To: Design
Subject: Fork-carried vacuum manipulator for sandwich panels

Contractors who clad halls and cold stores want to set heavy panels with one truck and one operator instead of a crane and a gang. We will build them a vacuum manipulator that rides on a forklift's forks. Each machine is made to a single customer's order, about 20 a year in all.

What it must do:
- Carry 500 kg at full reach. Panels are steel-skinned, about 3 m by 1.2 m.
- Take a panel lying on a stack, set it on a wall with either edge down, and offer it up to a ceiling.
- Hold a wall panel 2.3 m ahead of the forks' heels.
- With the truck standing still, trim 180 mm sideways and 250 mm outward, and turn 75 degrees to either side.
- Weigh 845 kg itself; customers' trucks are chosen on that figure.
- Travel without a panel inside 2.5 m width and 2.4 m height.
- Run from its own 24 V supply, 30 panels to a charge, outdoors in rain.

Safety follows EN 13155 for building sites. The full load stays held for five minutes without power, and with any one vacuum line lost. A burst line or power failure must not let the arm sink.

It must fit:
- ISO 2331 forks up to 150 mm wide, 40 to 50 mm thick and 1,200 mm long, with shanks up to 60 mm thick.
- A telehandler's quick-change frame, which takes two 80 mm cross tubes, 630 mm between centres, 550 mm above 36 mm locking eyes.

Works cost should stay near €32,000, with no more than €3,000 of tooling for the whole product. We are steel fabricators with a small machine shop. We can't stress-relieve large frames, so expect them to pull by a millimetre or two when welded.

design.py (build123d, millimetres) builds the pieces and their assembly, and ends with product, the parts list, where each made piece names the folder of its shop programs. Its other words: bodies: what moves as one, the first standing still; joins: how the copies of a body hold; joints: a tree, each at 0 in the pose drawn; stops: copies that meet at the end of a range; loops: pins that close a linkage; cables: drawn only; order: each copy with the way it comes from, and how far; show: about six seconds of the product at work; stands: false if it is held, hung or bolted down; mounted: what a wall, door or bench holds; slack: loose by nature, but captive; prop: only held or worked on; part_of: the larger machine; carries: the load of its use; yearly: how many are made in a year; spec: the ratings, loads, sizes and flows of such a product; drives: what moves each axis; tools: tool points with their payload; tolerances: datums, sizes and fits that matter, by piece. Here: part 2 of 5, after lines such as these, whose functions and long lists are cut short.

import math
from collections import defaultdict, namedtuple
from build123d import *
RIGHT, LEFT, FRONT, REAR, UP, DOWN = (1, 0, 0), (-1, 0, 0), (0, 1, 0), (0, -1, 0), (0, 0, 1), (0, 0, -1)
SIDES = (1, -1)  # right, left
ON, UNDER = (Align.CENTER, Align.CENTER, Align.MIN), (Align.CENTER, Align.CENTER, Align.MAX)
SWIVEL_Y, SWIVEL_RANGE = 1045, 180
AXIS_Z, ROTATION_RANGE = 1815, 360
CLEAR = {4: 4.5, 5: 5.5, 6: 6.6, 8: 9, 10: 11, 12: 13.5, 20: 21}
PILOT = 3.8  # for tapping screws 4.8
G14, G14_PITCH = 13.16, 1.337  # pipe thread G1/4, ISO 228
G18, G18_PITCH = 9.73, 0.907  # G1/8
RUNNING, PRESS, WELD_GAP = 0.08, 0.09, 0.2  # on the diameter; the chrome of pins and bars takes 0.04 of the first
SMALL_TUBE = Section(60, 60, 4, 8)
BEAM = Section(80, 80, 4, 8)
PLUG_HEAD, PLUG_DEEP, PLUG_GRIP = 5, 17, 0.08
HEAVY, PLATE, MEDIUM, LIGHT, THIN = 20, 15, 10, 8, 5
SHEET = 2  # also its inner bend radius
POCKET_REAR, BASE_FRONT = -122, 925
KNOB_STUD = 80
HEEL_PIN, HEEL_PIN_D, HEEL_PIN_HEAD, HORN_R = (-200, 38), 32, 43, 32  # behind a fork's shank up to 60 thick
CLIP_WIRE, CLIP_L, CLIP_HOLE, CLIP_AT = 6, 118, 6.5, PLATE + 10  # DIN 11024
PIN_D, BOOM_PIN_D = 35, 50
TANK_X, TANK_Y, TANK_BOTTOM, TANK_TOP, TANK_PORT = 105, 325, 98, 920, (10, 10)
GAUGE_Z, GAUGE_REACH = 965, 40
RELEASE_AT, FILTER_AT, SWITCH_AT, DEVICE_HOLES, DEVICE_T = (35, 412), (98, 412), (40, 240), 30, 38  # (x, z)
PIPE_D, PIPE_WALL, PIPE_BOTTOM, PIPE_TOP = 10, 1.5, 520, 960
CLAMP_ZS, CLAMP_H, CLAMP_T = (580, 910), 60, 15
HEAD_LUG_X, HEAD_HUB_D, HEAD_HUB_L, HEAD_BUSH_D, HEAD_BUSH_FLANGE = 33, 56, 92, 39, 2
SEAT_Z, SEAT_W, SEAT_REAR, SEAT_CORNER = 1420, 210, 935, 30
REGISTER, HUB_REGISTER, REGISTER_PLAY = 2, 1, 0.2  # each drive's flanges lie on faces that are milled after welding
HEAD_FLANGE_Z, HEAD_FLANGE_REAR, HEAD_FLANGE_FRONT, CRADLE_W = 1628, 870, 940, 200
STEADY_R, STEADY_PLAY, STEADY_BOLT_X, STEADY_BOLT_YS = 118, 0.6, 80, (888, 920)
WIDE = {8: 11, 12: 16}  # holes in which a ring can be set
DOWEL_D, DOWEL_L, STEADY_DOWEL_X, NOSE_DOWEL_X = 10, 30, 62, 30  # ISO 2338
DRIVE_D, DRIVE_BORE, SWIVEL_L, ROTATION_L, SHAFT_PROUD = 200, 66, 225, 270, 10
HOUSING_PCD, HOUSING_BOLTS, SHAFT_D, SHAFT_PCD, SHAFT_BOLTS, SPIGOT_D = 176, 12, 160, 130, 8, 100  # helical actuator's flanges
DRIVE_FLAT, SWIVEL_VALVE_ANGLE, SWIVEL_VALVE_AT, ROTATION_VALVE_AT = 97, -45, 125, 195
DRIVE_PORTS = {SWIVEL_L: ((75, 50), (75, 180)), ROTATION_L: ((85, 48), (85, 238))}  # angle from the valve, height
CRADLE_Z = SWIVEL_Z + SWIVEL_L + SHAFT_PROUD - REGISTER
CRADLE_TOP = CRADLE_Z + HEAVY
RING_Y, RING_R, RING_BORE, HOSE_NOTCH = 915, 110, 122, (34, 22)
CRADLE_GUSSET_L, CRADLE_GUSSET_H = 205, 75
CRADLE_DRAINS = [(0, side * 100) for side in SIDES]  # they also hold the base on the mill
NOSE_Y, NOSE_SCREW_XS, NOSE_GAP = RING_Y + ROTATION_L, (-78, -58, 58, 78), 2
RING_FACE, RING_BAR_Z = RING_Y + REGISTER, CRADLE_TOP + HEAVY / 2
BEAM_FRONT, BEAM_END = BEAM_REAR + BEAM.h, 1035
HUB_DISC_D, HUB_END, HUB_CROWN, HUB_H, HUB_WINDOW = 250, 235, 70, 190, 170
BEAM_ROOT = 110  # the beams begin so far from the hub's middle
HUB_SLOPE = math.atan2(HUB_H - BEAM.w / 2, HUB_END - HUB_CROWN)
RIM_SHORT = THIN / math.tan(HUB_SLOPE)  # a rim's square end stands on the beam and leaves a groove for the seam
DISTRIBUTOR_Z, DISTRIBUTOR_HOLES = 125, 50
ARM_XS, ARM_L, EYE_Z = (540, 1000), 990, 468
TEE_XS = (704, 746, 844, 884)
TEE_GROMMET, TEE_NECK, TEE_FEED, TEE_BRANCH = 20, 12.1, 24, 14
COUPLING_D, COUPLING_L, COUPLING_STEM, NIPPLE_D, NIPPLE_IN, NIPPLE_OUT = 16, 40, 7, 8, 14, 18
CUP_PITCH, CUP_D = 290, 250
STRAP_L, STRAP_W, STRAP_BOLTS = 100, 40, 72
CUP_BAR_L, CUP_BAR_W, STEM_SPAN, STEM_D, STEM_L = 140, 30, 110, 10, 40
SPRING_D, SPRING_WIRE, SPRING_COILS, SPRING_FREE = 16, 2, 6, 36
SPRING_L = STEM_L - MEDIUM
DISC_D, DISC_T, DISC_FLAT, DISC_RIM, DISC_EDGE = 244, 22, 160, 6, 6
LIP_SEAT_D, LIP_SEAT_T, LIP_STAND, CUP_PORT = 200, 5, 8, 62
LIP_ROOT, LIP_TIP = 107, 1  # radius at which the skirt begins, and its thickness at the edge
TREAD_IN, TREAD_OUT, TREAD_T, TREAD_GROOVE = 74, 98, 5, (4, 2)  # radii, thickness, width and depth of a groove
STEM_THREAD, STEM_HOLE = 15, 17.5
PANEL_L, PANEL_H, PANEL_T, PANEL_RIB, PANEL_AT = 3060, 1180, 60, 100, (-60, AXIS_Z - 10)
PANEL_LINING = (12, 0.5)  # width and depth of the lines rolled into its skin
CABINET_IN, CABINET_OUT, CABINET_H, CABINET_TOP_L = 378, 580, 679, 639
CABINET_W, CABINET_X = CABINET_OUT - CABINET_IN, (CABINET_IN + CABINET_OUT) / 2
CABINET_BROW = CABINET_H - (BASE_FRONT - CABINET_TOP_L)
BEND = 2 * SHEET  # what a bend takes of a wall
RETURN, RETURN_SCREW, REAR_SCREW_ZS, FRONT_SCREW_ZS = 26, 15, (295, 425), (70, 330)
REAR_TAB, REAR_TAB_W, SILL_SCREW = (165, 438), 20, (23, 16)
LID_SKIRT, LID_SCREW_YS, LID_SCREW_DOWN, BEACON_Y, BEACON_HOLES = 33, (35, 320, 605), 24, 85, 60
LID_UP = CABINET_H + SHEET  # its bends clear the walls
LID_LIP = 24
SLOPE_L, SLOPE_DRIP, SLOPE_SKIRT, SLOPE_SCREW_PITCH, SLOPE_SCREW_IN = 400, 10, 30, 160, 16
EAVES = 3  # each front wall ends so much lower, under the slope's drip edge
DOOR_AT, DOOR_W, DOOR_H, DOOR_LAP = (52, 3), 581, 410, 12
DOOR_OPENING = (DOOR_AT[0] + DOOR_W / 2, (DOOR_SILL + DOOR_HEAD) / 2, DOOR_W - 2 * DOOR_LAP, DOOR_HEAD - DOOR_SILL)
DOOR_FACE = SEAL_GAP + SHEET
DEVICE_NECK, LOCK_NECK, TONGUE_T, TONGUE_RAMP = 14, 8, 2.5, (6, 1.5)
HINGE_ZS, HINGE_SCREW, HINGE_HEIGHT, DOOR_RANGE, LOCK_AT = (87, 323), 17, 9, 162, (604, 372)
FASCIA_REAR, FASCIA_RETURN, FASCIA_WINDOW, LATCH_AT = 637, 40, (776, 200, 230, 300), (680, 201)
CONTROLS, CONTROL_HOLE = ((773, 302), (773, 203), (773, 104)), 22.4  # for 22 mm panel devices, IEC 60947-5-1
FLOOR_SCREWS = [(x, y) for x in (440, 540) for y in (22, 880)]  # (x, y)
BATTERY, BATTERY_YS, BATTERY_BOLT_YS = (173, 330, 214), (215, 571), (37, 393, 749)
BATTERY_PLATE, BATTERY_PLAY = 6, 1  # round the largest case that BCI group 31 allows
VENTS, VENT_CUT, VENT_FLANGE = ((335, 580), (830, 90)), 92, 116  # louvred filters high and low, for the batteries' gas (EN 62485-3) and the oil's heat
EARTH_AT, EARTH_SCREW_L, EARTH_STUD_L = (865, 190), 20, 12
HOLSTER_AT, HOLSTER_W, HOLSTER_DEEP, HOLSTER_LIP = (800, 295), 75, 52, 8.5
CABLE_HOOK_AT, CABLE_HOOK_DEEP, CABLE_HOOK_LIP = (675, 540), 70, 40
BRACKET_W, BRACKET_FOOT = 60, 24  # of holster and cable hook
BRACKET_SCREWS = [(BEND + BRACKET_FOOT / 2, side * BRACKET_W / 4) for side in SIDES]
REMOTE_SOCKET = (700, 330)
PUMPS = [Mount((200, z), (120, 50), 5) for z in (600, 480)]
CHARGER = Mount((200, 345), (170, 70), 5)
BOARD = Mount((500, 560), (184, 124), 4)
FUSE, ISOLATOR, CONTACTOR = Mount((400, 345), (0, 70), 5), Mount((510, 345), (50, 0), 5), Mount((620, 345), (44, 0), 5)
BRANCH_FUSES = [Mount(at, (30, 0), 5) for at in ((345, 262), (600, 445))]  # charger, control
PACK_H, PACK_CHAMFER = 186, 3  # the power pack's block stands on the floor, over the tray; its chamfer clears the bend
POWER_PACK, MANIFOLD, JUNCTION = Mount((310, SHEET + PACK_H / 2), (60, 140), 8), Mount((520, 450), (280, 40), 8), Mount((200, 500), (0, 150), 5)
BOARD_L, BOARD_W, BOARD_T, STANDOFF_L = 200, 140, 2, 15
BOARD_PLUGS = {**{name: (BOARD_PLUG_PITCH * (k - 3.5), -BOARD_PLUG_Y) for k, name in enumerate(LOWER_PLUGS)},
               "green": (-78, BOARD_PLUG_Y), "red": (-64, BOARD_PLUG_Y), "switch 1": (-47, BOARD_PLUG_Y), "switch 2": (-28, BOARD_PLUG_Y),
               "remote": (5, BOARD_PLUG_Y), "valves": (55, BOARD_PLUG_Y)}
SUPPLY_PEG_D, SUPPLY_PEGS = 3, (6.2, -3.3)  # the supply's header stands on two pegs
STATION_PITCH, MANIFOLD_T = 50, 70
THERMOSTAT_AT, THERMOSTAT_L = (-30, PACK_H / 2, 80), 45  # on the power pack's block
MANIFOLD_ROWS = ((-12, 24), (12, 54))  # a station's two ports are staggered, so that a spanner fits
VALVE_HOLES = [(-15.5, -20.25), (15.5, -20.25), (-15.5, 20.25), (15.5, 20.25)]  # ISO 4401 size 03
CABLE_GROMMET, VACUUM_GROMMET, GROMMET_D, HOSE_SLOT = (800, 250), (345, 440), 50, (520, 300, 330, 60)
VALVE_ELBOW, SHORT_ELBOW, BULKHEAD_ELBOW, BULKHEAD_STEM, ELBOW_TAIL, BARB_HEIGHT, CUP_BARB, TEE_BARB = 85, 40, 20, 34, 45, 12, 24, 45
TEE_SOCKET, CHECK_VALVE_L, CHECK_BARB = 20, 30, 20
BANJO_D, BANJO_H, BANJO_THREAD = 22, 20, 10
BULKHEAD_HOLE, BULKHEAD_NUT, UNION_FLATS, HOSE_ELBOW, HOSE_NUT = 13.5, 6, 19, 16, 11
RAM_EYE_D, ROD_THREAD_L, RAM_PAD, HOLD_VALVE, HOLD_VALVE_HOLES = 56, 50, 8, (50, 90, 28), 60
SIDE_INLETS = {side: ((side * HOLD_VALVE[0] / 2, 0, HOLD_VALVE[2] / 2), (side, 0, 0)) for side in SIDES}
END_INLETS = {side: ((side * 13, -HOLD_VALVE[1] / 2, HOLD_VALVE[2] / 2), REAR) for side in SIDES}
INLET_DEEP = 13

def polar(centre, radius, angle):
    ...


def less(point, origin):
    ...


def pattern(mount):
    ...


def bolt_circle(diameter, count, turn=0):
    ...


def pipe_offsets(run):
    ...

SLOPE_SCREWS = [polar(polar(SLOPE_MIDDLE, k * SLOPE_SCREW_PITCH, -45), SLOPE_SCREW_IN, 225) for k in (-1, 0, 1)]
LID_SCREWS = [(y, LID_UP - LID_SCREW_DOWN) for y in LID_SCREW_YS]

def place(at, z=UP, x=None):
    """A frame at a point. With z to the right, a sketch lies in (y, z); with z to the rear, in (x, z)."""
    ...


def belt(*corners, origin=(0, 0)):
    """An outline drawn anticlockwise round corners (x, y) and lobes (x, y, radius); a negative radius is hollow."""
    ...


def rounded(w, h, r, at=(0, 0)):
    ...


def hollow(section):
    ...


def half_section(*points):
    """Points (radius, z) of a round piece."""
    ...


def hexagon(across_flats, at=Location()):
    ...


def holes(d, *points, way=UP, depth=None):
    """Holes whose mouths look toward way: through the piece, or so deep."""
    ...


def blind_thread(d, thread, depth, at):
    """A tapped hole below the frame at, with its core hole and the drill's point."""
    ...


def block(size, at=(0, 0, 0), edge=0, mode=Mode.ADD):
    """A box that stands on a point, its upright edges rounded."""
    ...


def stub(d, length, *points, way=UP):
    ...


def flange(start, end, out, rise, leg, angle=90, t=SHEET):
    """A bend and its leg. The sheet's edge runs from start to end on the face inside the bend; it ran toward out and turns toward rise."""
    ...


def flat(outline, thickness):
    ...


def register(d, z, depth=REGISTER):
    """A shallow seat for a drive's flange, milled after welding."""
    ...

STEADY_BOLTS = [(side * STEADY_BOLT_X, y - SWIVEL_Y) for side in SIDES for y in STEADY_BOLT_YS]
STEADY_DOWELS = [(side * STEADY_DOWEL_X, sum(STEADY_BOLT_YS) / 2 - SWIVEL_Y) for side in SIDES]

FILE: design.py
def make_head_flange():
    with BuildPart() as plate:
        extrude(rounded(CRADLE_W, HEAD_FLANGE_FRONT - HEAD_FLANGE_REAR, 4, (0, (HEAD_FLANGE_REAR + HEAD_FLANGE_FRONT) / 2 - SWIVEL_Y)), HEAVY)
        holes(WIDE[12], *STEADY_BOLTS)
        holes(DOWEL_D, *STEADY_DOWELS)
    return plate.part


def make_steady_ring():
    """Holds the swivel drive's upper end. It is centred on the bolted drive with feelers, with 2 mm of float, then tightened and dowelled."""
    rear = HEAD_FLANGE_REAR - SWIVEL_Y + 4
    with BuildPart() as ring:
        extrude(belt((0, 0, STEADY_R), (4 - CRADLE_W / 2, rear, 4), (CRADLE_W / 2 - 4, rear, 4)), PLATE)
        holes(DRIVE_D + STEADY_PLAY, (0, 0))
        holes(12, *STEADY_BOLTS)
        holes(DOWEL_D, *STEADY_DOWELS)
    return ring.part


def make_cradle_base():
    rear, front = RING_Y - HEAVY - THIN - SWIVEL_Y, NOSE_Y - PLATE - NOSE_GAP - SWIVEL_Y
    with BuildPart() as base:
        extrude(rounded(SEAT_W, front - rear, 4, (0, (rear + front) / 2)), HEAVY)
        holes(SPIGOT_D + 2 * WELD_GAP, (0, 0))
        register(SHAFT_D, 0)
        holes(CLEAR[10], *CRADLE_DRAINS)
        holes(CLEAR[12], *bolt_circle(SHAFT_PCD, SHAFT_BOLTS))
    return base.part


def make_rear_ring():
    """Takes the rotation drive's flange; the vacuum hoses leave by the notch at its foot."""
    foot, (wide, high) = CRADLE_TOP - AXIS_Z, HOSE_NOTCH
    with BuildPart() as ring:
        extrude(belt((0, 0, RING_R), (-CRADLE_W / 2, foot), (CRADLE_W / 2, foot)), HEAVY)
        extrude(rounded(wide, 2 * high, 10, (0, foot)), HEAVY, mode=Mode.SUBTRACT)
        holes(RING_BORE, (0, 0))
        register(DRIVE_D, 0)
        holes(CLEAR[12], *bolt_circle(HOUSING_PCD, HOUSING_BOLTS))
    return ring.part


def make_front_ring():
    """Hangs clear of the cradle's base. It is centred on the bolted drive with feelers, with 1.5 mm of float, then tightened and dowelled."""
    foot, bar = CRADLE_Z + REGISTER - AXIS_Z, RING_BAR_Z - AXIS_Z
    with BuildPart() as ring:
        extrude(belt((0, 0, STEADY_R), (-CRADLE_W / 2, foot), (CRADLE_W / 2, foot)), PLATE)
        holes(DRIVE_D + STEADY_PLAY, (0, 0))
        holes(WIDE[8], *[(x, bar) for x in NOSE_SCREW_XS])
        holes(DOWEL_D, *[(side * NOSE_DOWEL_X, bar) for side in SIDES])
    return ring.part


def make_ring_bar():
    with BuildPart() as bar:
        block((CRADLE_W - HEAVY, HEAVY, PLATE))
        holes(8, *[(x, 0) for x in NOSE_SCREW_XS])
        holes(DOWEL_D, *[(side * NOSE_DOWEL_X, 0) for side in SIDES])
    return bar.part


def make_cradle_gusset():
    return flat(belt((0, 0), (CRADLE_GUSSET_L, 0), (CRADLE_GUSSET_L, THIN), (THIN, CRADLE_GUSSET_H), (0, CRADLE_GUSSET_H)), MEDIUM)


# ---------------------------------------------------------------- Suction frame

HUB_TIP = polar((HUB_END, BEAM.w / 2), RIM_SHORT, 180 - math.degrees(HUB_SLOPE))
HUB_QUARTER = [(BEAM_ROOT, BEAM.w / 2), (HUB_TIP[0], BEAM.w / 2), HUB_TIP, (HUB_CROWN, HUB_H)]
HUB_OUTLINE = [(a * x, b * y) for a, b in ((1, 1), (-1, 1), (-1, -1), (1, -1)) for x, y in HUB_QUARTER[::a * b]]
DISTRIBUTOR_SCREWS = [(k * DISTRIBUTOR_HOLES / 2, side * (DISTRIBUTOR_Z + 12)) for side in SIDES for k in SIDES]


def make_hub_disc():
    with BuildPart() as disc:
        Cylinder(HUB_DISC_D / 2, PLATE, align=ON)
        holes(SPIGOT_D + 2 * WELD_GAP, (0, 0))
        register(SHAFT_D, PLATE, HUB_REGISTER)
        holes(CLEAR[12], *bolt_circle(SHAFT_PCD, SHAFT_BOLTS))
    return disc.part


def make_hub_rear_plate():
    with BuildPart() as plate:
        extrude(belt(*HUB_OUTLINE), LIGHT)
        holes(SPIGOT_D, (0, 0))
        holes(CLEAR[12], *bolt_circle(SHAFT_PCD, SHAFT_BOLTS))
        holes(5, *DISTRIBUTOR_SCREWS)
    return plate.part


def make_hub_front_plate():
    with BuildPart() as plate:
        extrude(belt(*HUB_OUTLINE), THIN)
        extrude(rounded(HUB_WINDOW, 2 * HUB_H - 60, 50), THIN, mode=Mode.SUBTRACT)
    return plate.part


def make_hub_rim():
    """A strip between the hub's plates, bent to their outline."""
    setback, width = 2 * THIN * math.tan(HUB_SLOPE / 2), BEAM.h - LIGHT - THIN
    half, leg = HUB_CROWN - setback, math.dist(HUB_TIP, (HUB_CROWN, HUB_H)) - setback
    with BuildPart() as rim:
        block((2 * half, width, THIN))
        for side in SIDES:
            flange((side * half, -width / 2, 0), (side * half, width / 2, 0), (side, 0, 0), DOWN, leg, math.degrees(HUB_SLOPE), THIN)
    return rim.part


def make_beam():
    """Welded along both hub plates and to both rims. The whole section leaves the hub: 56 MPa at rated load, 77 on the outer circuit alone."""
    with BuildPart() as beam:
        extrude(hollow(BEAM), BEAM_END - BEAM_ROOT)
        holes(TEE_GROMMET, *[(BEAM.w / 2, 0, x - BEAM_ROOT) for x in TEE_XS], way=RIGHT, depth=BEAM.wall)
    return beam.part


def make_arm():
    with BuildPart() as arm:
        extrude(hollow(SMALL_TUBE), ARM_L / 2, both=True)
        holes(CLEAR[10], *[(0, -SMALL_TUBE.h / 2, side * EYE_Z) for side in SIDES], way=REAR, depth=SMALL_TUBE.wall)
    return arm.part


def make_strap():
    with BuildPart() as strap:
        extrude(rounded(STRAP_L, STRAP_W, 14), LIGHT)
        holes(CLEAR[10], *[(side * STRAP_BOLTS / 2, 0) for side in SIDES])
    return strap.part


def make_cup_bar():
    """Clamped to an arm by the strap; the cup's two stems slide in its ends."""
    with BuildPart() as bar:
        extrude(rounded(CUP_BAR_L, CUP_BAR_W, 10), MEDIUM)
        holes(10, *[(side * STRAP_BOLTS / 2, 0) for side in SIDES])
        holes(STEM_D + 0.5, *[(side * STEM_SPAN / 2, 0) for side in SIDES])
    return bar.part


def make_cup_spring():
    with BuildPart() as spring:
        Cylinder(SPRING_D / 2, SPRING_L, align=ON)
        Hole(SPRING_D / 2 - SPRING_WIRE)
    return spring.part


def make_cup_disc():
    """The back lies on z = 0 and falls toward the rim; the lip sits round the spigot below."""
    r, seat, shoulder = DISC_D / 2, LIP_SEAT_D / 2, LIP_SEAT_T - DISC_T
    with BuildPart() as disc:
        revolve(half_section((0, 0), (DISC_FLAT / 2, 0), (r, -DISC_RIM), (r, shoulder), (seat, shoulder), (seat, 1 - DISC_T), (seat - 1, -DISC_T), (0, -DISC_T)))
        fillet(disc.edges().filter_by(GeomType.CIRCLE).filter_by_position(Axis.Z, -DISC_RIM - 0.1, -DISC_RIM + 0.1), DISC_EDGE)
        for side in SIDES:
            blind_thread(8, STEM_THREAD, STEM_HOLE, place((side * STEM_SPAN / 2, 0, 0)))
        holes(G14, (0, CUP_PORT))
    return disc.part


def make_cup_lip():
    """A thin flared skirt seals, follows the panel's lining and gives 3 mm. The panel then lies on the grooved tread, which carries it by friction."""
    seat, face, edge, (wide, deep) = LIP_SEAT_D / 2 + 0.1, -LIP_SEAT_T, -LIP_SEAT_T - LIP_STAND, TREAD_GROOVE
    skirt = (LIP_ROOT, 0), (CUP_D / 2, edge + LIP_TIP), (CUP_D / 2, edge), (CUP_D / 2 - 1.5 * LIP_TIP, edge), (LIP_ROOT + 1, face - 0.5), (seat + 4, face - 0.5)
    with BuildPart() as lip:
        revolve(half_section((seat, 0), *skirt, (seat + 1, face - deep), (TREAD_OUT, face - TREAD_T), (TREAD_IN, face - TREAD_T), (TREAD_IN - 2, face), (seat, face)))
        with Locations((0, 0, face - TREAD_T)), PolarLocations((TREAD_IN + TREAD_OUT) / 2, 6):
            Box(TREAD_OUT - TREAD_IN + 2 * wide, wide, deep, align=ON, mode=Mode.SUBTRACT)
    return lip.part


# ---------------------------------------------------------------- Cabinets


def side_wall(inset, bottom):
    """The flat of a cabinet's side, so far inside its ends."""
    front = BASE_FRONT - inset
    return belt((inset, bottom), (front, bottom), (front, CABINET_BROW + inset), (CABINET_TOP_L, CABINET_H), (inset, CABINET_H))


def cabinet_back(mounts):
    """Inner wall, floor and three returns of the right cabinet; the wall's inside is z = 0."""
    inset, floor = BEND + SHEET, CABINET_W - 2 * BEND - SHEET
    with BuildPart() as back:
        extrude(side_wall(inset, BEND), SHEET, dir=DOWN)
        flange((inset, 2 * BEND, 0), (inset, CABINET_H - BEND, 0), LEFT, UP, RETURN - BEND)
        flange((BASE_FRONT - inset, 2 * BEND, 0), (BASE_FRONT - inset, CABINET_BROW - BEND, 0), RIGHT, UP, RETURN - BEND)
        flange((inset + SHEET, BEND, 0), (BASE_FRONT - inset - SHEET, BEND, 0), REAR, UP, floor)
        flange((inset + SHEET, SHEET, SHEET + floor), (BASE_FRONT - inset - SHEET, SHEET, SHEET + floor), UP, FRONT, RETURN - BEND)
        holes(PILOT, *[(*point, 0) for point in LID_SCREWS], depth=SHEET)
        holes(CLEAR[5], *[(*point, 0) for point in SLOPE_SCREWS], depth=SHEET)
        holes(PILOT, (*SILL_SCREW, CABINET_W), depth=3 * SHEET)
        holes(PILOT, *[(0, z, RETURN_SCREW - SHEET) for z in REAR_SCREW_ZS], way=LEFT, depth=BEND)
        holes(PILOT, *[(BASE_FRONT, z, RETURN_SCREW - SHEET) for z in FRONT_SCREW_ZS], way=RIGHT, depth=BEND)
        holes(CLEAR[8], *[(y, 0, x - CABINET_IN - SHEET) for x, y in FLOOR_SCREWS], way=REAR, depth=SHEET)
        for mount in mounts:
            holes(CLEAR[mount.thread], *[(*point, 0) for point in pattern(mount)], depth=SHEET)
        holes(GROMMET_D, (*CABLE_GROMMET, 0), depth=SHEET)
        for at in VENTS:
            extrude(rounded(VENT_CUT, VENT_CUT, 2, at), -SHEET, mode=Mode.SUBTRACT)
    return back.part


def make_right_back():
    with BuildPart() as back:
        add(cabinet_back([*PUMPS, CHARGER, BOARD, FUSE, *BRANCH_FUSES, ISOLATOR, CONTACTOR]))
        holes(CLEAR[5], (*EARTH_AT, 0), depth=SHEET)
        holes(GROMMET_D, (*VACUUM_GROMMET, 0), depth=SHEET)
        holes(CLEAR[8], *[(y, 0, CABINET_X - CABINET_IN - SHEET) for y in BATTERY_BOLT_YS], way=REAR, depth=SHEET)
    return back.part


def make_left_back():
    with BuildPart() as back:
        add(cabinet_back([POWER_PACK, MANIFOLD, JUNCTION]))
        extrude(rounded(*HOSE_SLOT[2:], 25, HOSE_SLOT[:2]), SHEET, dir=DOWN, mode=Mode.SUBTRACT)
        mirror(about=Plane.XY, mode=Mode.REPLACE)
    return back.part


def cabinet_shell():
    """Outer, rear and front wall of the right cabinet; the outer wall's inside is z = 0."""
    leg, inner = CABINET_W - BEND, SHEET - CABINET_W
    with BuildPart() as shell:
        extrude(side_wall(BEND, 0), SHEET, dir=UP)
        flange((BEND, 0, 0), (BEND, CABINET_H, 0), LEFT, DOWN, leg)
        flange((BASE_FRONT - BEND, 0, 0), (BASE_FRONT - BEND, CABINET_BROW - EAVES, 0), RIGHT, DOWN, leg)
        block((SHEET, REAR_TAB[1] - REAR_TAB[0], REAR_TAB_W), (SHEET / 2, sum(REAR_TAB) / 2, inner - REAR_TAB_W))
        extrude(rounded(*DOOR_OPENING[2:], 6, DOOR_OPENING[:2]), SHEET, mode=Mode.SUBTRACT)
        holes(PILOT, *LID_SCREWS, *[(DOOR_AT[0] - HINGE_SCREW - SHEET, z) for z in HINGE_ZS])
        holes(CLEAR[5], *SLOPE_SCREWS, SILL_SCREW)
        holes(PILOT, (0, LID_UP - LID_SCREW_DOWN, SHEET - CABINET_W / 2), way=LEFT, depth=SHEET)
        holes(CLEAR[5], *[(0, z, inner + RETURN_SCREW) for z in REAR_SCREW_ZS], way=LEFT, depth=SHEET)
        holes(CLEAR[5], *[(BASE_FRONT, z, inner + RETURN_SCREW) for z in FRONT_SCREW_ZS], way=RIGHT, depth=SHEET)
    return shell.part


def make_right_shell():
    with BuildPart() as shell:
        add(cabinet_shell())
        extrude(rounded(*FASCIA_WINDOW[2:], 6, FASCIA_WINDOW[:2]), SHEET, mode=Mode.SUBTRACT)
        holes(PILOT, *[(BASE_FRONT, z, DOOR_FACE - FASCIA_RETURN / 2) for z in FRONT_SCREW_ZS], way=RIGHT, depth=SHEET)
    return shell.part


def make_left_shell():
    with BuildPart() as shell:
        add(cabinet_shell())
        holes(CONTROL_HOLE, REMOTE_SOCKET)
        holes(PILOT, *[(HOLSTER_AT[0] + side * (HOLSTER_W / 2 + out), HOLSTER_AT[1] + up) for side in SIDES for out, up in BRACKET_SCREWS])
        holes(PILOT, *[(CABLE_HOOK_AT[0] + along, CABLE_HOOK_AT[1] - down) for down, along in BRACKET_SCREWS])
        mirror(about=Plane.XY, mode=Mode.REPLACE)
    return shell.part


def make_lid():
    """Its front lip laps over the slope."""
    half, front = CABINET_W / 2 - SHEET, CABINET_TOP_L
    with BuildPart() as lid:
        block((2 * half, front - SHEET, SHEET), (0, (front + SHEET) / 2, 0))
        for side in SIDES:
            flange((side * half, SHEET + 1, 0), (side * half, CABINET_TOP_L - SHEET, 0), (side, 0, 0), DOWN, LID_SKIRT - SHEET)
        flange((1 - half, SHEET, 0), (half - 1, SHEET, 0), REAR, DOWN, LID_SKIRT - SHEET)
        flange((-half, front, 0), (half, front, 0), FRONT, DOWN, LID_LIP, 45)
        holes(CLEAR[5], *[(0, y, -LID_SCREW_DOWN) for y in LID_SCREW_YS], way=RIGHT)
        holes(CLEAR[5], (0, 0, -LID_SCREW_DOWN), way=REAR)
        holes(CLEAR[5], *[(0, BEACON_Y + side * BEACON_HOLES / 2) for side in SIDES])
        holes(12, (0, BEACON_Y))
    return lid.part


def make_slope():
    """Its skirts run the whole length and are bedded in sealant; the lower edge drips clear of the front wall."""
    half, skirt = CABINET_W / 2 - SHEET - BEND, SLOPE_L / 2 - SHEET
    with BuildPart() as slope:
        block((2 * half, SLOPE_L + SLOPE_DRIP, SHEET), (0, SLOPE_DRIP / 2, -SHEET))
        for side in SIDES:
            flange((side * half, -skirt, -SHEET), (side * half, skirt, -SHEET), (side, 0, 0), DOWN, SLOPE_SKIRT - BEND)
        holes(PILOT, *[(0, k * SLOPE_SCREW_PITCH, -SLOPE_SCREW_IN) for k in (-1, 0, 1)], way=RIGHT)
    return slope.part


def make_door():
    with BuildPart() as door:
        extrude(rounded(DOOR_W, DOOR_H, 3, (DOOR_W / 2, DOOR_H / 2)), SHEET)
        holes(PILOT, *[(HINGE_SCREW, z - DOOR_AT[1]) for z in HINGE_ZS])
        holes(CONTROL_HOLE, less(LOCK_AT, DOOR_AT))
    return door.part


def make_fascia():
    """The control panel, with a return round the cabinet's front corner."""
    front, bottom = BASE_FRONT - SHEET, DOOR_AT[1]
    with BuildPart() as fascia:
        extrude(belt((FASCIA_REAR, bottom), (front, bottom), (front, CABINET_BROW), (FASCIA_REAR, CABINET_BROW)), SHEET)
        flange((front, bottom, 0), (front, CABINET_BROW - 2 * EAVES, 0), RIGHT, DOWN, FASCIA_RETURN - SHEET)
        holes(CONTROL_HOLE, *CONTROLS, LATCH_AT)
        holes(CLEAR[5], *[(BASE_FRONT, z, -FASCIA_RETURN / 2) for z in FRONT_SCREW_ZS], way=RIGHT)
    return fascia.part


def wall_bracket(deep, lip):
    """A Z of sheet: the web stands on x = 0, its foot lies toward +x and its lip toward -x."""
    half = BRACKET_W / 2
    with BuildPart() as bracket:
        block((SHEET, BRACKET_W, deep - SHEET - BEND), (SHEET / 2, 0, BEND))
        flange((SHEET, -half, BEND), (SHEET, half, BEND), DOWN, RIGHT, BRACKET_FOOT)
        flange((0, -half, deep - SHEET), (0, half, deep - SHEET), UP, LEFT, lip - SHEET)
        holes(CLEAR[5], *BRACKET_SCREWS)
    return bracket.part


def make_holster():
    """The remote hangs between two of these; its buttons stand free in the open front, and its cable passes out there"""
    return wall_bracket(HOLSTER_DEEP, HOLSTER_LIP)


def make_cable_hook():
    """Takes the coil of the remote's cable"""
    return wall_bracket(CABLE_HOOK_DEEP, CABLE_HOOK_LIP)


def make_battery_frame():
    """Lies on the cabinet's floor and keeps both batteries in place"""
    first, last = FLOOR_SCREWS[0][1], FLOOR_SCREWS[-1][1]
    with BuildPart() as frame:
        extrude(rounded(CABINET_W - 2 * (BEND + 1), last - first + 26, 6, (0, (first + last) / 2)), BATTERY_PLATE)
        for y in BATTERY_YS:
            extrude(rounded(BATTERY[0] + BATTERY_PLAY, BATTERY[1] + BATTERY_PLAY, 5, (0, y)), BATTERY_PLATE, mode=Mode.SUBTRACT)
        holes(CLEAR[8], *[less(point, (CABINET_X, 0)) for point in FLOOR_SCREWS], *[(0, y) for y in BATTERY_BOLT_YS])
    return frame.part


def make_battery_bar():
    first, last = BATTERY_BOLT_YS[0], BATTERY_BOLT_YS[-1]
    with BuildPart() as bar:
        extrude(rounded(40, last - first + 28, 6, (0, (first + last) / 2)), BATTERY_PLATE)
        holes(CLEAR[8], *[(0, y) for y in BATTERY_BOLT_YS])
    return bar.part


def make_control_board():
    x, y = BOARD_PLUGS["supply"]
    with BuildPart() as board:
        block((BOARD_L, BOARD_W, BOARD_T))
        holes(4.3, *[less(point, BOARD.at) for point in pattern(BOARD)])
        holes(SUPPLY_PEG_D, *[(x + side * SUPPLY_PEGS[0], y + SUPPLY_PEGS[1]) for side in SIDES])
    return board.part


# ---------------------------------------------------------------- Bought: screws and small parts

SOCKET_HEAD = {5: (8.5, 4), 6: (10, 5), 8: (13, 6), 10: (16, 8), 12: (18, 10)}  # ISO 4762: head, key
BUTTON_HEAD = {4: (7.6, 2.2, 2.5), 5: (9.5, 2.75, 3), 8: (14, 4.4, 5)}  # ISO 7380: head, height, key
HEX_HEAD = {8: (13, 5.3), 12: (18, 7.5)}  # ISO 4017: flats, height


def shank(d, length):
    return (0, -length), (d / 2 - 0.6, -length), (d / 2, 0.6 - length), (d / 2, 0)


def make_cap_screw(d, length):
    head, key = SOCKET_HEAD[d]
    with BuildPart() as screw:
        revolve(half_section(*shank(d, length), (head / 2, 0), (head / 2, 0.9 * d), (head / 2 - 0.1 * d, d), (0, d)))
        extrude(hexagon(key, Pos(0, 0, d)), -0.55 * d, mode=Mode.SUBTRACT)
    return screw.part


def make_button_screw(d, length):
    head, high, key = BUTTON_HEAD[d]
    with BuildPart() as screw:
        revolve(half_section(*shank(d, length), (head / 2, 0), (0.46 * head, 0.4 * high), (0.22 * head, high), (0, high)))
        extrude(hexagon(key, Pos(0, 0, high)), -0.6 * high, mode=Mode.SUBTRACT)
    return screw.part


def make_tapping_screw(d, length):
    head, high = 1.9 * d, 0.83 * d
    with BuildPart() as screw:
        revolve(half_section((0, -length), (0.5, -length), (d / 2, 0.8 * d - length), (d / 2, 0), (head / 2, 0), (head / 2, 0.55 * high), (head / 3, high), (0, high)))
        for size in ((d, 1, high / 2), (1, d, high / 2)):
            block(size, (0, 0, high / 2), mode=Mode.SUBTRACT)
    return screw.part


def make_hex_bolt(d, length):
    flats, high = HEX_HEAD[d]
    with BuildPart() as bolt:
        revolve(half_section(*shank(d, length), (0, 0)))
        extrude(hexagon(flats), high)
    return bolt.part


def make_countersunk_screw(d, length):
    with BuildPart() as screw:
        revolve(half_section(*shank(d, length)[:3], (d / 2, -0.62 * d), (1.12 * d, 0), (0, 0)))
        extrude(hexagon(0.6 * d), -0.4 * d, mode=Mode.SUBTRACT)
    return screw.part


def make_stud(d, length, key=0):
    with BuildPart() as screw:
        revolve(half_section(*shank(d, length), (0, 0)))
        if key:
            extrude(hexagon(key), -key, mode=Mode.SUBTRACT)
    return screw.part


def make_nut(d, flats, high, crown=0):
    with BuildPart() as nut:
        extrude(hexagon(flats), high)
        if crown:
            stub(0.94 * flats, crown, (0, 0, high))
        Hole(d / 2)
    return nut.part


def make_ring(bore, d, thickness):
    with BuildPart() as ring:
        Cylinder(d / 2, thickness, align=ON)
        Hole(bore / 2)
    return ring.part


def make_cup_stem():
    with BuildPart() as stem:
        revolve(half_section(*shank(8, 13), (STEM_D / 2, 0), (STEM_D / 2, STEM_L), (8, STEM_L), (8, STEM_L + 6), (7, STEM_L + 7), (0, STEM_L + 7)))
        extrude(hexagon(5, Pos(0, 0, STEM_L + 7)), -4.2, mode=Mode.SUBTRACT)
    return stem.part

def make_eye_bolt():
    with BuildPart() as bolt:
        revolve(half_section(*shank(10, 17), (12.5, 0), (12.5, 3.6), (3, 8), (0, 8)))
        with Locations(place((0, 0, 22.5), REAR)):
            Torus(17.5, 4.9)
    return bolt.part


def make_grease_nipple():
    with BuildPart() as nipple:
        revolve(half_section(*shank(6, 5.5), (2.2, 3), (2.2, 6), (3.25, 7.5), (1.5, 10.5), (0, 10.5)))
        extrude(hexagon(7), 3)
    return nipple.part


def make_spring_clip():
    """The straight leg lies along x in a heel pin's hole, and the waved one grips the pin."""
    grip, loop, bend = (HEEL_PIN_D + CLIP_WIRE) / 2, 2.4 * CLIP_WIRE, 2 * CLIP_WIRE
    y = 3.2 * CLIP_WIRE  # the two bends beside the pin have their centres at (-x, y) and (x, y)
    x = math.sqrt((grip + bend) ** 2 - y ** 2)
    back = -x - math.sqrt((bend + loop) ** 2 - (y - loop) ** 2)
    on_loop, on_pin, tip = loop / (loop + bend), grip / (grip + bend), CLIP_L + back - loop - CLIP_WIRE / 2
    with BuildPart() as clip:
        with BuildLine() as wire:
            run = Line((tip, 0), (back, 0))
            for end in ((back - on_loop * (x + back), loop + on_loop * (y - loop)), (-on_pin * x, on_pin * y), (on_pin * x, on_pin * y), polar((x, y), bend, -40)):
                run = TangentArc(run @ 1, end, tangent=run % 1)
        with BuildSketch(Plane.YZ.offset(tip)) as section:
            Circle(CLIP_WIRE / 2)
        sweep(section.sketch, wire.line)
    return clip.part


def make_dowel():
    with BuildPart() as dowel:
        Cylinder(DOWEL_D / 2, DOWEL_L, align=ON)
        chamfer(dowel.edges().filter_by(GeomType.CIRCLE), DOWEL_D / 10)
    return dowel.part


def make_weld_stud():
    with BuildPart() as stud:
        revolve(half_section((0, 0), (3.25, 0), (3.25, 1), (2.5, 1), (2.5, EARTH_STUD_L - 0.5), (2, EARTH_STUD_L), (0, EARTH_STUD_L)))
    return stud.part


def make_toothed_washer():
    with BuildPart() as washer:
        with BuildSketch():
            Circle(5)
            Circle(2.65, mode=Mode.SUBTRACT)
            with PolarLocations(5, 10):
                Rectangle(2.4, 1, mode=Mode.SUBTRACT)
        extrude(amount=1)
    return washer.part


def make_lined_bush():
    with BuildPart() as bush:
        revolve(half_section((PIN_D / 2, -24), (19, -24), (HEAD_BUSH_D / 2, -23), (HEAD_BUSH_D / 2, 0), (23.5, 0), (23.5, HEAD_BUSH_FLANGE), (18.5, HEAD_BUSH_FLANGE), (PIN_D / 2, 1)))
    return bush.part


def make_tube_plug(section):
    w, r = section.w - 2 * section.wall + PLUG_GRIP, section.r - section.wall + PLUG_GRIP / 2
    with BuildPart() as plug:
        extrude(rounded(section.w, section.h, section.r), PLUG_HEAD)
        chamfer(plug.faces().sort_by(Axis.Z)[-1].edges(), 1.5)
        extrude(rounded(w, w, r), -PLUG_DEEP)
        extrude(rounded(w - 5, w - 5, 2), -PLUG_DEEP, mode=Mode.SUBTRACT)
    return plug.part


def make_knob():
    with BuildPart() as knob:
        with BuildSketch(Plane.XY.offset(28)) as star:
            Circle(40)
            with PolarLocations(46, 7):
                Circle(13, mode=Mode.SUBTRACT)
            fillet(star.vertices(), 5)
        extrude(amount=24)
        fillet(knob.faces().sort_by(Axis.Z)[-1].edges(), 4)
        revolve(half_section((0, 0), (13, 0), (15, 16), (28, 28), (0, 28)))
        holes(16, (0, 0, 0), way=DOWN, depth=28)
    return knob.part


def make_knob_stud():
    with BuildPart() as stud:
        revolve(half_section(*shank(16, KNOB_STUD), (8, 28), (0, 28)))
    return stud.part


# ---------------------------------------------------------------- Bought: hydraulics


def bore_end(ram):
    return ram.floor + ram.piston + ram.stroke


def cross_eye(width):
    with Locations(place((0, 0, 0), RIGHT)):
        Cylinder(RAM_EYE_D / 2, width)
        Cylinder(PIN_D / 2, width, mode=Mode.SUBTRACT)


def banjo_ports(ram):
    return [(0, ram.tube / 2 + RAM_PAD, z) for z in ram.banjos]


def make_barrel(ram):
    """The base pin lies along x, the rod points to +z, the valve's pad to +y. Steel passages lead from the pad to both chambers."""
    r, rod, bore = ram.tube / 2, ram.rod / 2 + 0.05, ram.bore / 2
    gland, end = bore_end(ram), bore_end(ram) + ram.gland
    with BuildPart() as barrel:
        revolve(half_section((0, 20), (24, 20), (r, 38), (r, end - 12), (r - 1, end - 12), (r - 1, end - 10), (r, end - 10), (r, end - 2), (r - 2, end),
                             (rod, end), (rod, gland), (bore, gland), (bore, ram.floor), (0, ram.floor)))
        cross_eye(ram.base_eye)
        block((36, RAM_PAD + 4.5, HOLD_VALVE[1]), (0, r + (RAM_PAD - 4.5) / 2, ram.valve - HOLD_VALVE[1] / 2))
        holes(6, *[(0, r + RAM_PAD, ram.valve + side * HOLD_VALVE_HOLES / 2) for side in SIDES], way=FRONT, depth=11)
        if ram.banjos:
            stub(BANJO_D, RAM_PAD + 4.5, *[(0, r - 4.5, z) for z in ram.banjos], way=FRONT)
            block((BANJO_D, RAM_PAD + 4.5, ram.valve - HOLD_VALVE[1] / 2 - ram.banjos[-1]), (0, r + (RAM_PAD - 4.5) / 2, ram.banjos[-1]))
            holes(G14, *banjo_ports(ram), way=FRONT, depth=BANJO_THREAD + 2)
    return barrel.part


def make_barrel_pipe(ram):
    """A steel pipe between two banjos, from the valve's pad to the head end; it stands on z = 0 and lies along y."""
    first, last = ram.banjos
    with BuildPart() as pipe:
        stub(BANJO_D, BANJO_H, (0, -first, 0), (0, -last, 0))
        stub(PIPE_D, last - first, (0, -last, BANJO_H / 2), way=FRONT)
        holes(BULKHEAD_HOLE, (0, -first, 0), (0, -last, 0))
    return pipe.part


def make_banjo_bolt():
    with BuildPart() as bolt:
        revolve(half_section(*shank(G14, BANJO_H + BANJO_THREAD), (0, 0)))
        extrude(hexagon(UNION_FLATS), 7)
    return bolt.part


def make_rod(ram):
    """The rod with its piston; its own pin, or the shoulder of its threaded end, lies at the origin."""
    r, bore, foot = ram.rod / 2, ram.bore / 2 - 0.05, ram.floor - ram.closed
    top = foot + ram.piston
    seal = [(bore, foot + 10), (bore - 1, foot + 10), (bore - 1, foot + 18), (bore, foot + 18)]
    end = [(r, -19), (0, -19)] if ram.rod_eye else [(r, 0), (10, 0), (10, ROD_THREAD_L - 1), (9, ROD_THREAD_L), (0, ROD_THREAD_L)]
    with BuildPart() as rod:
        revolve(half_section((0, foot), (bore, foot), *seal, (bore, top), (r, top), *end))
        if ram.rod_eye:
            cross_eye(ram.rod_eye)
    return rod.part


def make_holding_valve():
    """Two counterbalance cartridges at the +y end. Each has one inlet with two mouths, at the other end and on its side, of which one is plugged.

    The load's side leaves only through the flange, on two O-rings.
    """
    w, length, t = HOLD_VALVE
    with BuildPart() as valve:
        block(HOLD_VALVE, edge=2)
        for side in SIDES:
            extrude(hexagon(19, place((side * 12.5, length / 2, t / 2), FRONT)), 10)
            for at, way in (SIDE_INLETS[side], END_INLETS[side]):
                holes(G14, at, way=way, depth=INLET_DEEP)
            holes(CLEAR[6], (0, side * HOLD_VALVE_HOLES / 2))
            holes(11, (0, side * HOLD_VALVE_HOLES / 2, t), depth=6.5)
    return valve.part


def drive_ports(length):
    return [place((*polar((0, 0), DRIVE_D / 2 - 2, angle), z), (*polar((0, 0), 1, angle), 0), UP) for angle, z in DRIVE_PORTS[length]]


def make_drive_housing(length, turn, valve_at):
    """Helical rotary actuator: mounting face on z = 0, valve seat toward +x."""
    r = DRIVE_D / 2
    with BuildPart() as housing:
        revolve(half_section((65.05, 0), (r - 1, 0), (r, 1), (r, length - 1), (r - 1, length), (80.05, length), (80.05, length - 20), (55.05, length - 20),
                             (55.05, length - 45), (80, length - 45), (80, 45), (55.05, 45), (55.05, 20), (65.05, 20)))
        block((10, 80, HOLD_VALVE[1] + 24), (DRIVE_FLAT + 5, 0, valve_at - HOLD_VALVE[1] / 2 - 12), mode=Mode.SUBTRACT)
        holes(12, *bolt_circle(HOUSING_PCD, HOUSING_BOLTS, turn), way=DOWN, depth=24)
        holes(6, *[(DRIVE_FLAT, 0, valve_at + side * HOLD_VALVE_HOLES / 2) for side in SIDES], way=RIGHT, depth=11)
        with Locations(*drive_ports(length)):
            Cylinder(13, 5, align=ON, mode=Mode.SUBTRACT)
            Cylinder(G14 / 2, 20, align=UNDER, mode=Mode.SUBTRACT)
    return housing.part


def make_drive_shaft(length):
    """Hollow shaft with its end cap, splined piston and output flange."""
    face, bore, middle = length + SHAFT_PROUD, DRIVE_BORE / 2, length / 2
    with BuildPart() as shaft:
        revolve(half_section((bore, 1), (65, 1), (65, 19.95), (55, 19.95), (55, middle - 25), (79.9, middle - 25), (79.9, middle + 25), (55, middle + 25),
                             (55, length - 19.95), (SHAFT_D / 2, length - 19.95), (SHAFT_D / 2, face), (SPIGOT_D / 2, face), (SPIGOT_D / 2, face + 3), (SPIGOT_D / 2 - 1, face + 4), (bore, face + 4)))
        holes(12, *[(*point, face) for point in bolt_circle(SHAFT_PCD, SHAFT_BOLTS)], depth=24)
    return shaft.part


def make_port_plug():
    with BuildPart() as plug:
        revolve(half_section(*shank(G14, 11), (9.5, 0), (9.5, 3), (8.5, 4), (0, 4)))
        extrude(hexagon(6, Pos(0, 0, 4)), -6, mode=Mode.SUBTRACT)
    return plug.part


def make_fitting(thread, height, body, tail, tail_d, ways=(RIGHT,), nut=0):
    """An elbow or tee on a G1/4 stem; the tails lie at that height. A hose's union nut, so wide across its flats, sits next to the body."""
    with BuildPart() as fitting:
        revolve(half_section(*shank(G14, thread), (5.5, 0), (5.5, height), (0, height)))
        extrude(hexagon(body + 2), 3)
        block((body, body, body), (0, 0, height - body / 2), edge=2)
        for way in ways:
            stub(tail_d, tail, (0, 0, height), way=way)
            if nut:
                extrude(hexagon(nut, place(Vector(0, 0, height) + Vector(way) * (body / 2 + 2), way)), HOSE_NUT)
        for way in ways:
            holes(4, tuple(Vector(0, 0, height) + Vector(way) * tail), way=way, depth=tail)
        holes(4, (0, 0, height + 1), depth=height + thread + 1)
    return fitting.part


def make_hose_elbow():
    """A hose's angled end. Its swivel nut takes the inner end of a bulkhead stem, which ends at z = 0."""
    with BuildPart() as elbow:
        extrude(hexagon(UNION_FLATS, Pos(0, 0, -HOSE_NUT)), HOSE_NUT + 4)
        stub(11, HOSE_ELBOW - 4, (0, 0, 4))
        block((16, 16, 16), (0, 0, HOSE_ELBOW - 8), edge=2)
        stub(15, ELBOW_TAIL, (0, 0, HOSE_ELBOW), way=RIGHT)
        holes(G14, (0, 0, 0), depth=HOSE_NUT)
        holes(4, (ELBOW_TAIL, 0, HOSE_ELBOW), way=RIGHT, depth=ELBOW_TAIL)
        holes(4, (0, 0, HOSE_ELBOW + 1), depth=HOSE_ELBOW + 1)
    return elbow.part


def make_beam_tee():
    """A barb and two G1/8 branches. The feed hose is drawn out through the beam's grommet and clipped on, then the tee's neck is pushed home without turning."""
    body = 14
    with BuildPart() as tee:
        revolve(half_section((0, -TEE_FEED), (3, -TEE_FEED), (3.5, 3 - TEE_FEED), (3.5, -10), (TEE_NECK / 2, -7), (TEE_NECK / 2, BARB_HEIGHT), (0, BARB_HEIGHT)))
        block((2 * TEE_BRANCH, body, body + 2), (0, 0, BARB_HEIGHT - body / 2 - 2), edge=1)
        for side in SIDES:
            holes(G18, (side * TEE_BRANCH, 0, BARB_HEIGHT), way=(side, 0, 0), depth=COUPLING_STEM + 1)
        holes(4, (0, 0, BARB_HEIGHT), way=RIGHT)
        holes(4, (0, 0, BARB_HEIGHT + 1), depth=BARB_HEIGHT + TEE_FEED + 1)
    return tee.part


def make_cup_coupling():
    """Shuts by itself when its nipple is drawn, so that a torn cup, or one that overhangs a narrow panel, is cut off. Its poppet is left out"""
    r, sleeve_from = COUPLING_D / 2, COUPLING_L - 16
    with BuildPart() as coupling:
        revolve(half_section(*shank(G18, COUPLING_STEM), (r - 1.5, 0), (r - 1.5, sleeve_from), (r, sleeve_from + 1), (r, COUPLING_L - 1), (r - 1, COUPLING_L), (0, COUPLING_L)))
        extrude(hexagon(14), 8)
        holes(NIPPLE_D, (0, 0, COUPLING_L), depth=NIPPLE_IN)
        holes(4, (0, 0))
    return coupling.part


def make_coupling_nipple():
    r = NIPPLE_D / 2
    with BuildPart() as nipple:
        revolve(half_section((2, -NIPPLE_IN), (r - 0.5, -NIPPLE_IN), (r, 0.5 - NIPPLE_IN), (r, 0), (5, 0), (5, 4), (3.5, 4), (3.5, 8), (6, 8), (6, NIPPLE_OUT), (2, NIPPLE_OUT)))
        block((4, 5, 6), (7, 0, NIPPLE_OUT - 8))
    return nipple.part


def make_hose_tee():
    """Under a reservoir: a barb toward the release valve, and a G1/4 socket for the check valve."""
    with BuildPart() as tee:
        add(make_fitting(8, BARB_HEIGHT, 14, TEE_BARB, 9, (LEFT,)))
        stub(17, TEE_SOCKET - 4, (4, 0, BARB_HEIGHT), way=RIGHT)
        holes(G14, (TEE_SOCKET, 0, BARB_HEIGHT), way=RIGHT, depth=10)
        holes(4, (0, 0, BARB_HEIGHT), way=RIGHT)
    return tee.part


def make_check_valve():
    """Screwed into a reservoir's tee, so that the reserve holds if the pump's hose is torn off. Its poppet is left out"""
    end = CHECK_VALVE_L + CHECK_BARB
    with BuildPart() as valve:
        revolve(half_section(*shank(G14, 9), (4.5, 0), (4.5, end - 3), (4, end), (0, end)))
        extrude(hexagon(17), CHECK_VALVE_L)
        holes(4, (0, 0))
    return valve.part


def make_pipe_union():
    """Cutting-ring nut and crimped hose sleeve; the pipe ends at z = 0."""
    with BuildPart() as union:
        extrude(hexagon(UNION_FLATS, Pos(0, 0, -14)), 16)
        revolve(half_section((0, 2), (6, 2), (6, 14), (8, 16), (8, 45), (0, 45)))
        holes(PIPE_D, (0, 0, 0), depth=14)
        holes(6, (0, 0))
    return union.part


def make_clamp_half(run):
    with BuildPart() as half:
        block((run.screws + 24, CLAMP_H, CLAMP_T - 0.3), edge=2)
        holes(PIPE_D, *[(y, 0, CLAMP_T) for y in pipe_offsets(run)], way=FRONT)
        holes(CLEAR[8], *[(side * run.screws / 2, 0) for side in SIDES])
    return half.part


def mounting_threads(mount, depth=8):
    holes(mount.thread, *[less(point, mount.at) for point in pattern(mount)], way=DOWN, depth=depth)


def make_power_pack():
    """Motor, and the block with gear pump, relief valve and return filter."""
    with BuildPart() as pump:
        block((100, PACK_H, 185), edge=8)
        chamfer(pump.faces().sort_by(Axis.Z)[0].edges(), PACK_CHAMFER)
        extrude(hexagon(27, place((0, PACK_H / 2, 150), FRONT)), 22)
        mounting_threads(POWER_PACK, 16)
        stub(150, 18, (-50, 0, 95), way=LEFT)
        stub(125, 170, (50, 0, 95), way=RIGHT)
        stub(118, 40, (220, 0, 95), way=RIGHT)
        fillet(pump.edges().filter_by(GeomType.CIRCLE).sort_by(Axis.X)[-1], 8)
        stub(10, 30, (195, 50, 75), (195, 50, 115), way=FRONT)
        holes(G14, THERMOSTAT_AT, way=FRONT, depth=14)
    return pump.part


def make_thermostat():
    with BuildPart() as switch:
        revolve(half_section(*shank(G14, 12), (9, 0), (9, THERMOSTAT_L - 14), (6, THERMOSTAT_L - 12), (6, THERMOSTAT_L), (0, THERMOSTAT_L)))
        extrude(hexagon(UNION_FLATS), 10)
    return switch.part


def make_oil_tank():
    with BuildPart() as tank:
        stub(175, 370, (-50, 0, 95), way=LEFT)
        fillet(tank.edges().filter_by(GeomType.CIRCLE).sort_by(Axis.X)[0], 25)
        stub(44, 32, (-380, 80, 110), way=FRONT)
        holes(150, (-50, 0, 95), way=RIGHT, depth=18)
    return tank.part


STATIONS = [STATION_PITCH * (k - 2.5) for k in range(6)]
MANIFOLD_PORTS = [(x + along, -MANIFOLD_T / 2, z) for x in STATIONS for along, z in MANIFOLD_ROWS]


def make_manifold():
    """The cartridge at its far end holds the pump 10 bar above the highest load, and lets the surplus go to the tank at that pressure."""
    with BuildPart() as manifold:
        block((320, MANIFOLD_T, MANIFOLD_T))
        extrude(hexagon(27, place((-160, 0, MANIFOLD_T / 2), LEFT)), 30)
        holes(5, *[(x + a, b, MANIFOLD_T) for x in STATIONS for a, b in VALVE_HOLES], depth=11)
        holes(G14, *MANIFOLD_PORTS, way=REAR, depth=12)
        holes(G14, (160, -14, 35), (160, 14, 35), way=RIGHT, depth=12)
        mounting_threads(MANIFOLD, 16)
    return manifold.part


def make_oil_valve():
    with BuildPart() as valve:
        block((46, 70, 48), edge=3)
        for side in SIDES:
            stub(44, 62, (0, side * 35, 25), way=(0, side, 0))
            stub(24, 12, (0, side * 97, 25), way=(0, side, 0))
            block((28, 28, 36), (0, side * 60, 42), edge=3)
        holes(CLEAR[5], *VALVE_HOLES)
        holes(9.5, *[(*point, 48) for point in VALVE_HOLES], depth=26)
    return valve.part


# ---------------------------------------------------------------- Bought: vacuum


def make_vacuum_pump():
    """Foot, motor, crankcase and diaphragm head with its four screws."""
    with BuildPart() as pump:
        block((140, 70, 10), edge=6)
        block((70, 70, 66), (30, 0, 10), edge=8)
        stub(62, 100, (-5, 0, 44), way=LEFT)
        block((84, 84, 22), (30, 0, 76), edge=16)
        stub(8, 4, *[(30 + a * 30, b * 30, 98) for a in SIDES for b in SIDES])
        stub(12, 16, (72, 0, 87), way=RIGHT)
        mounting_threads(PUMPS[0])
    return pump.part


def device_body():
    block((44, 44, DEVICE_T), edge=3)
    holes(CLEAR[5], *[(side * DEVICE_HOLES / 2, 0) for side in SIDES])
    holes(10, (0, 13, DEVICE_T), (0, -13, DEVICE_T), depth=8)


def make_release_valve():
    with BuildPart() as valve:
        device_body()
        for side in SIDES:
            stub(32, 42, (0, side * 22, 19), way=(0, side, 0))
        stub(14, 6, (0, 64, 19), way=FRONT)
    return valve.part


def make_filter():
    with BuildPart() as housing:
        device_body()
        extrude(hexagon(30, place((0, -22, 19), REAR)), 18)
        stub(30, 45, (0, -40, 19), way=REAR)
        fillet(housing.edges().filter_by(GeomType.CIRCLE).sort_by(Axis.Y)[0], 10)
    return housing.part


def make_vacuum_switch():
    with BuildPart() as switch:
        device_body()
        stub(30, 30, (0, 22, 19), way=FRONT)
        block((50, 22, 18), (0, 63, 10), edge=3)
    return switch.part


def make_distributor():
    """One inlet toward -y, two outlets at each end."""
    with BuildPart() as distributor:
        block((70, 40, 30), edge=2)
        holes(CLEAR[5], *[(side * DISTRIBUTOR_HOLES / 2, 12) for side in SIDES])
        holes(10, (0, -20, 20), way=REAR, depth=20)
        holes(6, (0, -5, 8), (0, -5, 22), way=RIGHT)
    return distributor.part


def make_gauge_tee():
    high = GAUGE_Z - TANK_TOP - LIGHT
    with BuildPart() as tee:
        revolve(half_section(*shank(G14, 8), (7, 0), (7, high), (0, high)))
        extrude(hexagon(17), 8)
        stub(18, 2 * GAUGE_REACH, (-GAUGE_REACH, 0, high), way=RIGHT)
        for side in SIDES:
            holes(G14, (side * GAUGE_REACH, 0, high), way=(side, 0, 0), depth=14)
        holes(4, (0, 0, high), way=RIGHT)
        holes(4, (0, 0, high), depth=high + 8)
    return tee.part


def make_gauge_case():
    with BuildPart() as case:
        revolve(half_section(*shank(G14, 11), (7, 0), (7, 8), (28, 8), (30, 10), (30, 29), (31.5, 29), (31.5, 34.5), (30.5, 35.5), (27.5, 35.5), (27.5, 31), (28.4, 31), (28.4, 30.5), (0, 30.5)))
    return case.part


def make_gauge_dial():
    with BuildPart() as dial:
        with BuildSketch(Plane.XY.offset(30.5)):
            Circle(28.4)
            with PolarLocations(23, 11, -45, 270, endpoint=True):
                Rectangle(5, 1, mode=Mode.SUBTRACT)
        extrude(amount=0.5)
        stub(2, 2, (0, 0, 31))
    return dial.part


def make_gauge_pointer():
    with BuildPart() as pointer:
        extrude(Pos(0, 0, 31) * belt((5, -7, 2.5), (-13, 18, 0.4)), 0.5, dir=UP)
        stub(6, 2, (0, 0, 31))
        holes(2, (0, 0))
    return pointer.part


def make_panel():
    with BuildPart() as panel:
        block((PANEL_L, PANEL_H, PANEL_T))
        with BuildSketch(Plane.YZ):
            with GridLocations(PANEL_RIB, 0, 11, 1):
                Polygon((-PANEL_LINING[0] / 2, 0), (PANEL_LINING[0] / 2, 0), (0, PANEL_LINING[1]), align=None)
        extrude(amount=PANEL_L / 2, both=True, mode=Mode.SUBTRACT)
    return panel.part


# ---------------------------------------------------------------- Bought: electrics and cabinet fittings

BATTERY_POLES = [(60, side * 130) for side in SIDES]


def make_battery():
    with BuildPart() as battery:
        block(BATTERY, edge=6)
        stub(18, 14, *[(*pole, BATTERY[2]) for pole in BATTERY_POLES])
    return battery.part


def make_charger():
    with BuildPart() as charger:
        block((200, 100, 60), edge=5)
        with Locations((0, 0, 52)), GridLocations(0, 14, 1, 6):
            Box(200, 7, 8, align=ON, mode=Mode.SUBTRACT)
        mounting_threads(CHARGER)
    return charger.part


def make_fuse():
    with BuildPart() as fuse:
        block((36, 100, 18), edge=5)
        block((22, 36, 12), (0, 0, 18), edge=2)
        stub(12, 18, (0, 32, 18), (0, -32, 18))
        mounting_threads(FUSE)
    return fuse.part


def make_branch_fuse():
    with BuildPart() as fuse:
        block((56, 24, 20), edge=4)
        block((19, 6, 12), (0, 0, 20), edge=1)
        stub(8, 8, (-20, 0, 20), (20, 0, 20))
        mounting_threads(BRANCH_FUSES[0])
    return fuse.part


def make_isolator():
    with BuildPart() as isolator:
        block((70, 70, 50), edge=8)
        stub(50, 12, (0, 0, 50))
        block((14, 56, 20), (0, 0, 62), edge=5)
        stub(12, 16, (-20, 35, 30), (20, 35, 30), way=FRONT)
        mounting_threads(ISOLATOR)
    return isolator.part


def make_contactor():
    with BuildPart() as contactor:
        block((60, 40, 10), edge=4)
        stub(46, 45, (0, 0, 10))
        block((56, 44, 22), (0, 0, 55), edge=4)
        stub(12, 14, (-16, 0, 77), (16, 0, 77))
        mounting_threads(CONTACTOR)
    return contactor.part


COIL_SOCKETS = [(side * 14, 24 * (k - 2.5), 36) for k in range(6) for side in SIDES]
THERMOSTAT_SOCKET = (0, -76, 36)


def make_junction_box():
    with BuildPart() as box:
        block((60, 170, 26), edge=6)
        stub(14, 10, *[(x, y, z - 10) for x, y, z in (*COIL_SOCKETS, THERMOSTAT_SOCKET)])
        stub(20, 16, (0, -85, 13), way=REAR)
        mounting_threads(JUNCTION)
    return box.part


def make_beacon_base():
    with BuildPart() as base:
        Cylinder(56, 34, align=ON)
        holes(5, *[(0, side * BEACON_HOLES / 2) for side in SIDES], way=DOWN, depth=12)
    return base.part


def make_beacon_lens():
    ribs = [point for z in (62, 70, 78) for point in ((52, z), (53.5, z + 2), (52, z + 4))]
    with BuildPart() as lens:
        revolve(half_section((48, 34), (57, 34), (57, 52), (53, 55), *ribs, (51, 90), (44, 96), (0, 98), (0, 95), (42, 93), (48, 88)))
    return lens.part


def panel_device(*head, behind, neck=DEVICE_NECK):
    """A round head in front of the panel and an M22 neck through it."""
    revolve(half_section((0, -behind), (9, -behind), (9, -neck), (11, -neck), (11, 0), *head))


def make_key_switch():
    with BuildPart() as switch:
        panel_device((15, 0), (15, 9), (13, 12), (0, 12), behind=50)
        stub(21, 12, (0, 0, 12))
        block((5, 20, 10), (0, 0, 24), edge=2)
    return switch.part


def make_socket():
    with BuildPart() as socket:
        panel_device((13, 0), (13, 14), (10, 14), (10, 5), (0, 5), behind=30)
        extrude(rounded(50, 34, 14), 4)
    return socket.part


def make_charge_meter():
    with BuildPart() as meter:
        panel_device((21, 0), (21, 5), (18, 8), (15, 8), (15, 6), (0, 6), behind=35)
    return meter.part


def make_lock(plate=0):
    """The fascia's lock has a square escutcheon."""
    with BuildPart() as lock:
        panel_device((16, 0), (16, 3), (13, 6), (0, 6), behind=LOCK_NECK + TONGUE_T, neck=LOCK_NECK)
        if plate:
            block((plate, plate, 2), edge=3)
        block((3, 14, 4), (0, 0, 2), mode=Mode.SUBTRACT)
    return lock.part


def make_lock_tongue():
    """Cranked, so that it bears behind the wall that the door lies on; the ramps on its edges draw the door onto its seal."""
    hub, tip, (run, rise) = -LOCK_NECK, -DOOR_FACE - SHEET, TONGUE_RAMP
    with BuildPart() as tongue:
        with BuildSketch(Plane.XZ):
            Polygon((-13, hub - TONGUE_T), (19, hub - TONGUE_T), (23, tip - TONGUE_T), (38, tip - TONGUE_T), (38, tip), (22, tip), (18, hub), (-13, hub), align=None)
        extrude(amount=12, both=True)
        with BuildSketch(Plane.YZ.offset(20)):
            Polygon((12 - run, tip), (12, tip - rise), (12, tip), align=None)
            mirror(about=Plane.YZ)
        extrude(amount=18, mode=Mode.SUBTRACT)
        holes(18, (0, 0))
    return tongue.part


def make_hinge_frame_leaf():
    with BuildPart() as leaf:
        block((24, 46, 6), (-19, 0, 0), edge=4)
        for side in SIDES:
            block((12, 12, 6), (-6, side * 17, 0))
        stub(12, 12, (0, -23, HINGE_HEIGHT), (0, 11, HINGE_HEIGHT), way=FRONT)
        stub(5, 22, (0, -11, HINGE_HEIGHT), way=FRONT)
        holes(CLEAR[5], (-HINGE_SCREW, 0))
    return leaf.part


def make_hinge_door_leaf():
    with BuildPart() as leaf:
        block((24, 46, 6), (19, 0, DOOR_FACE), edge=4)
        block((8, 21, 6), (4, 0, DOOR_FACE))
        stub(12, 21, (0, -10.5, HINGE_HEIGHT), way=FRONT)
        holes(5.1, (0, 0, HINGE_HEIGHT), way=FRONT)
        holes(CLEAR[5], (HINGE_SCREW + SHEET, 0))
    return leaf.part


def make_grommet(d, t):
    r = d / 2
    with BuildPart() as grommet:
        revolve(half_section((r - 4, 3), (r + 1.5, 3), (r + 1.5, 0), (r, 0), (r, -t), (r + 1.5, -t), (r, -t - 3), (r - 4, -t - 3)))
    return grommet.part
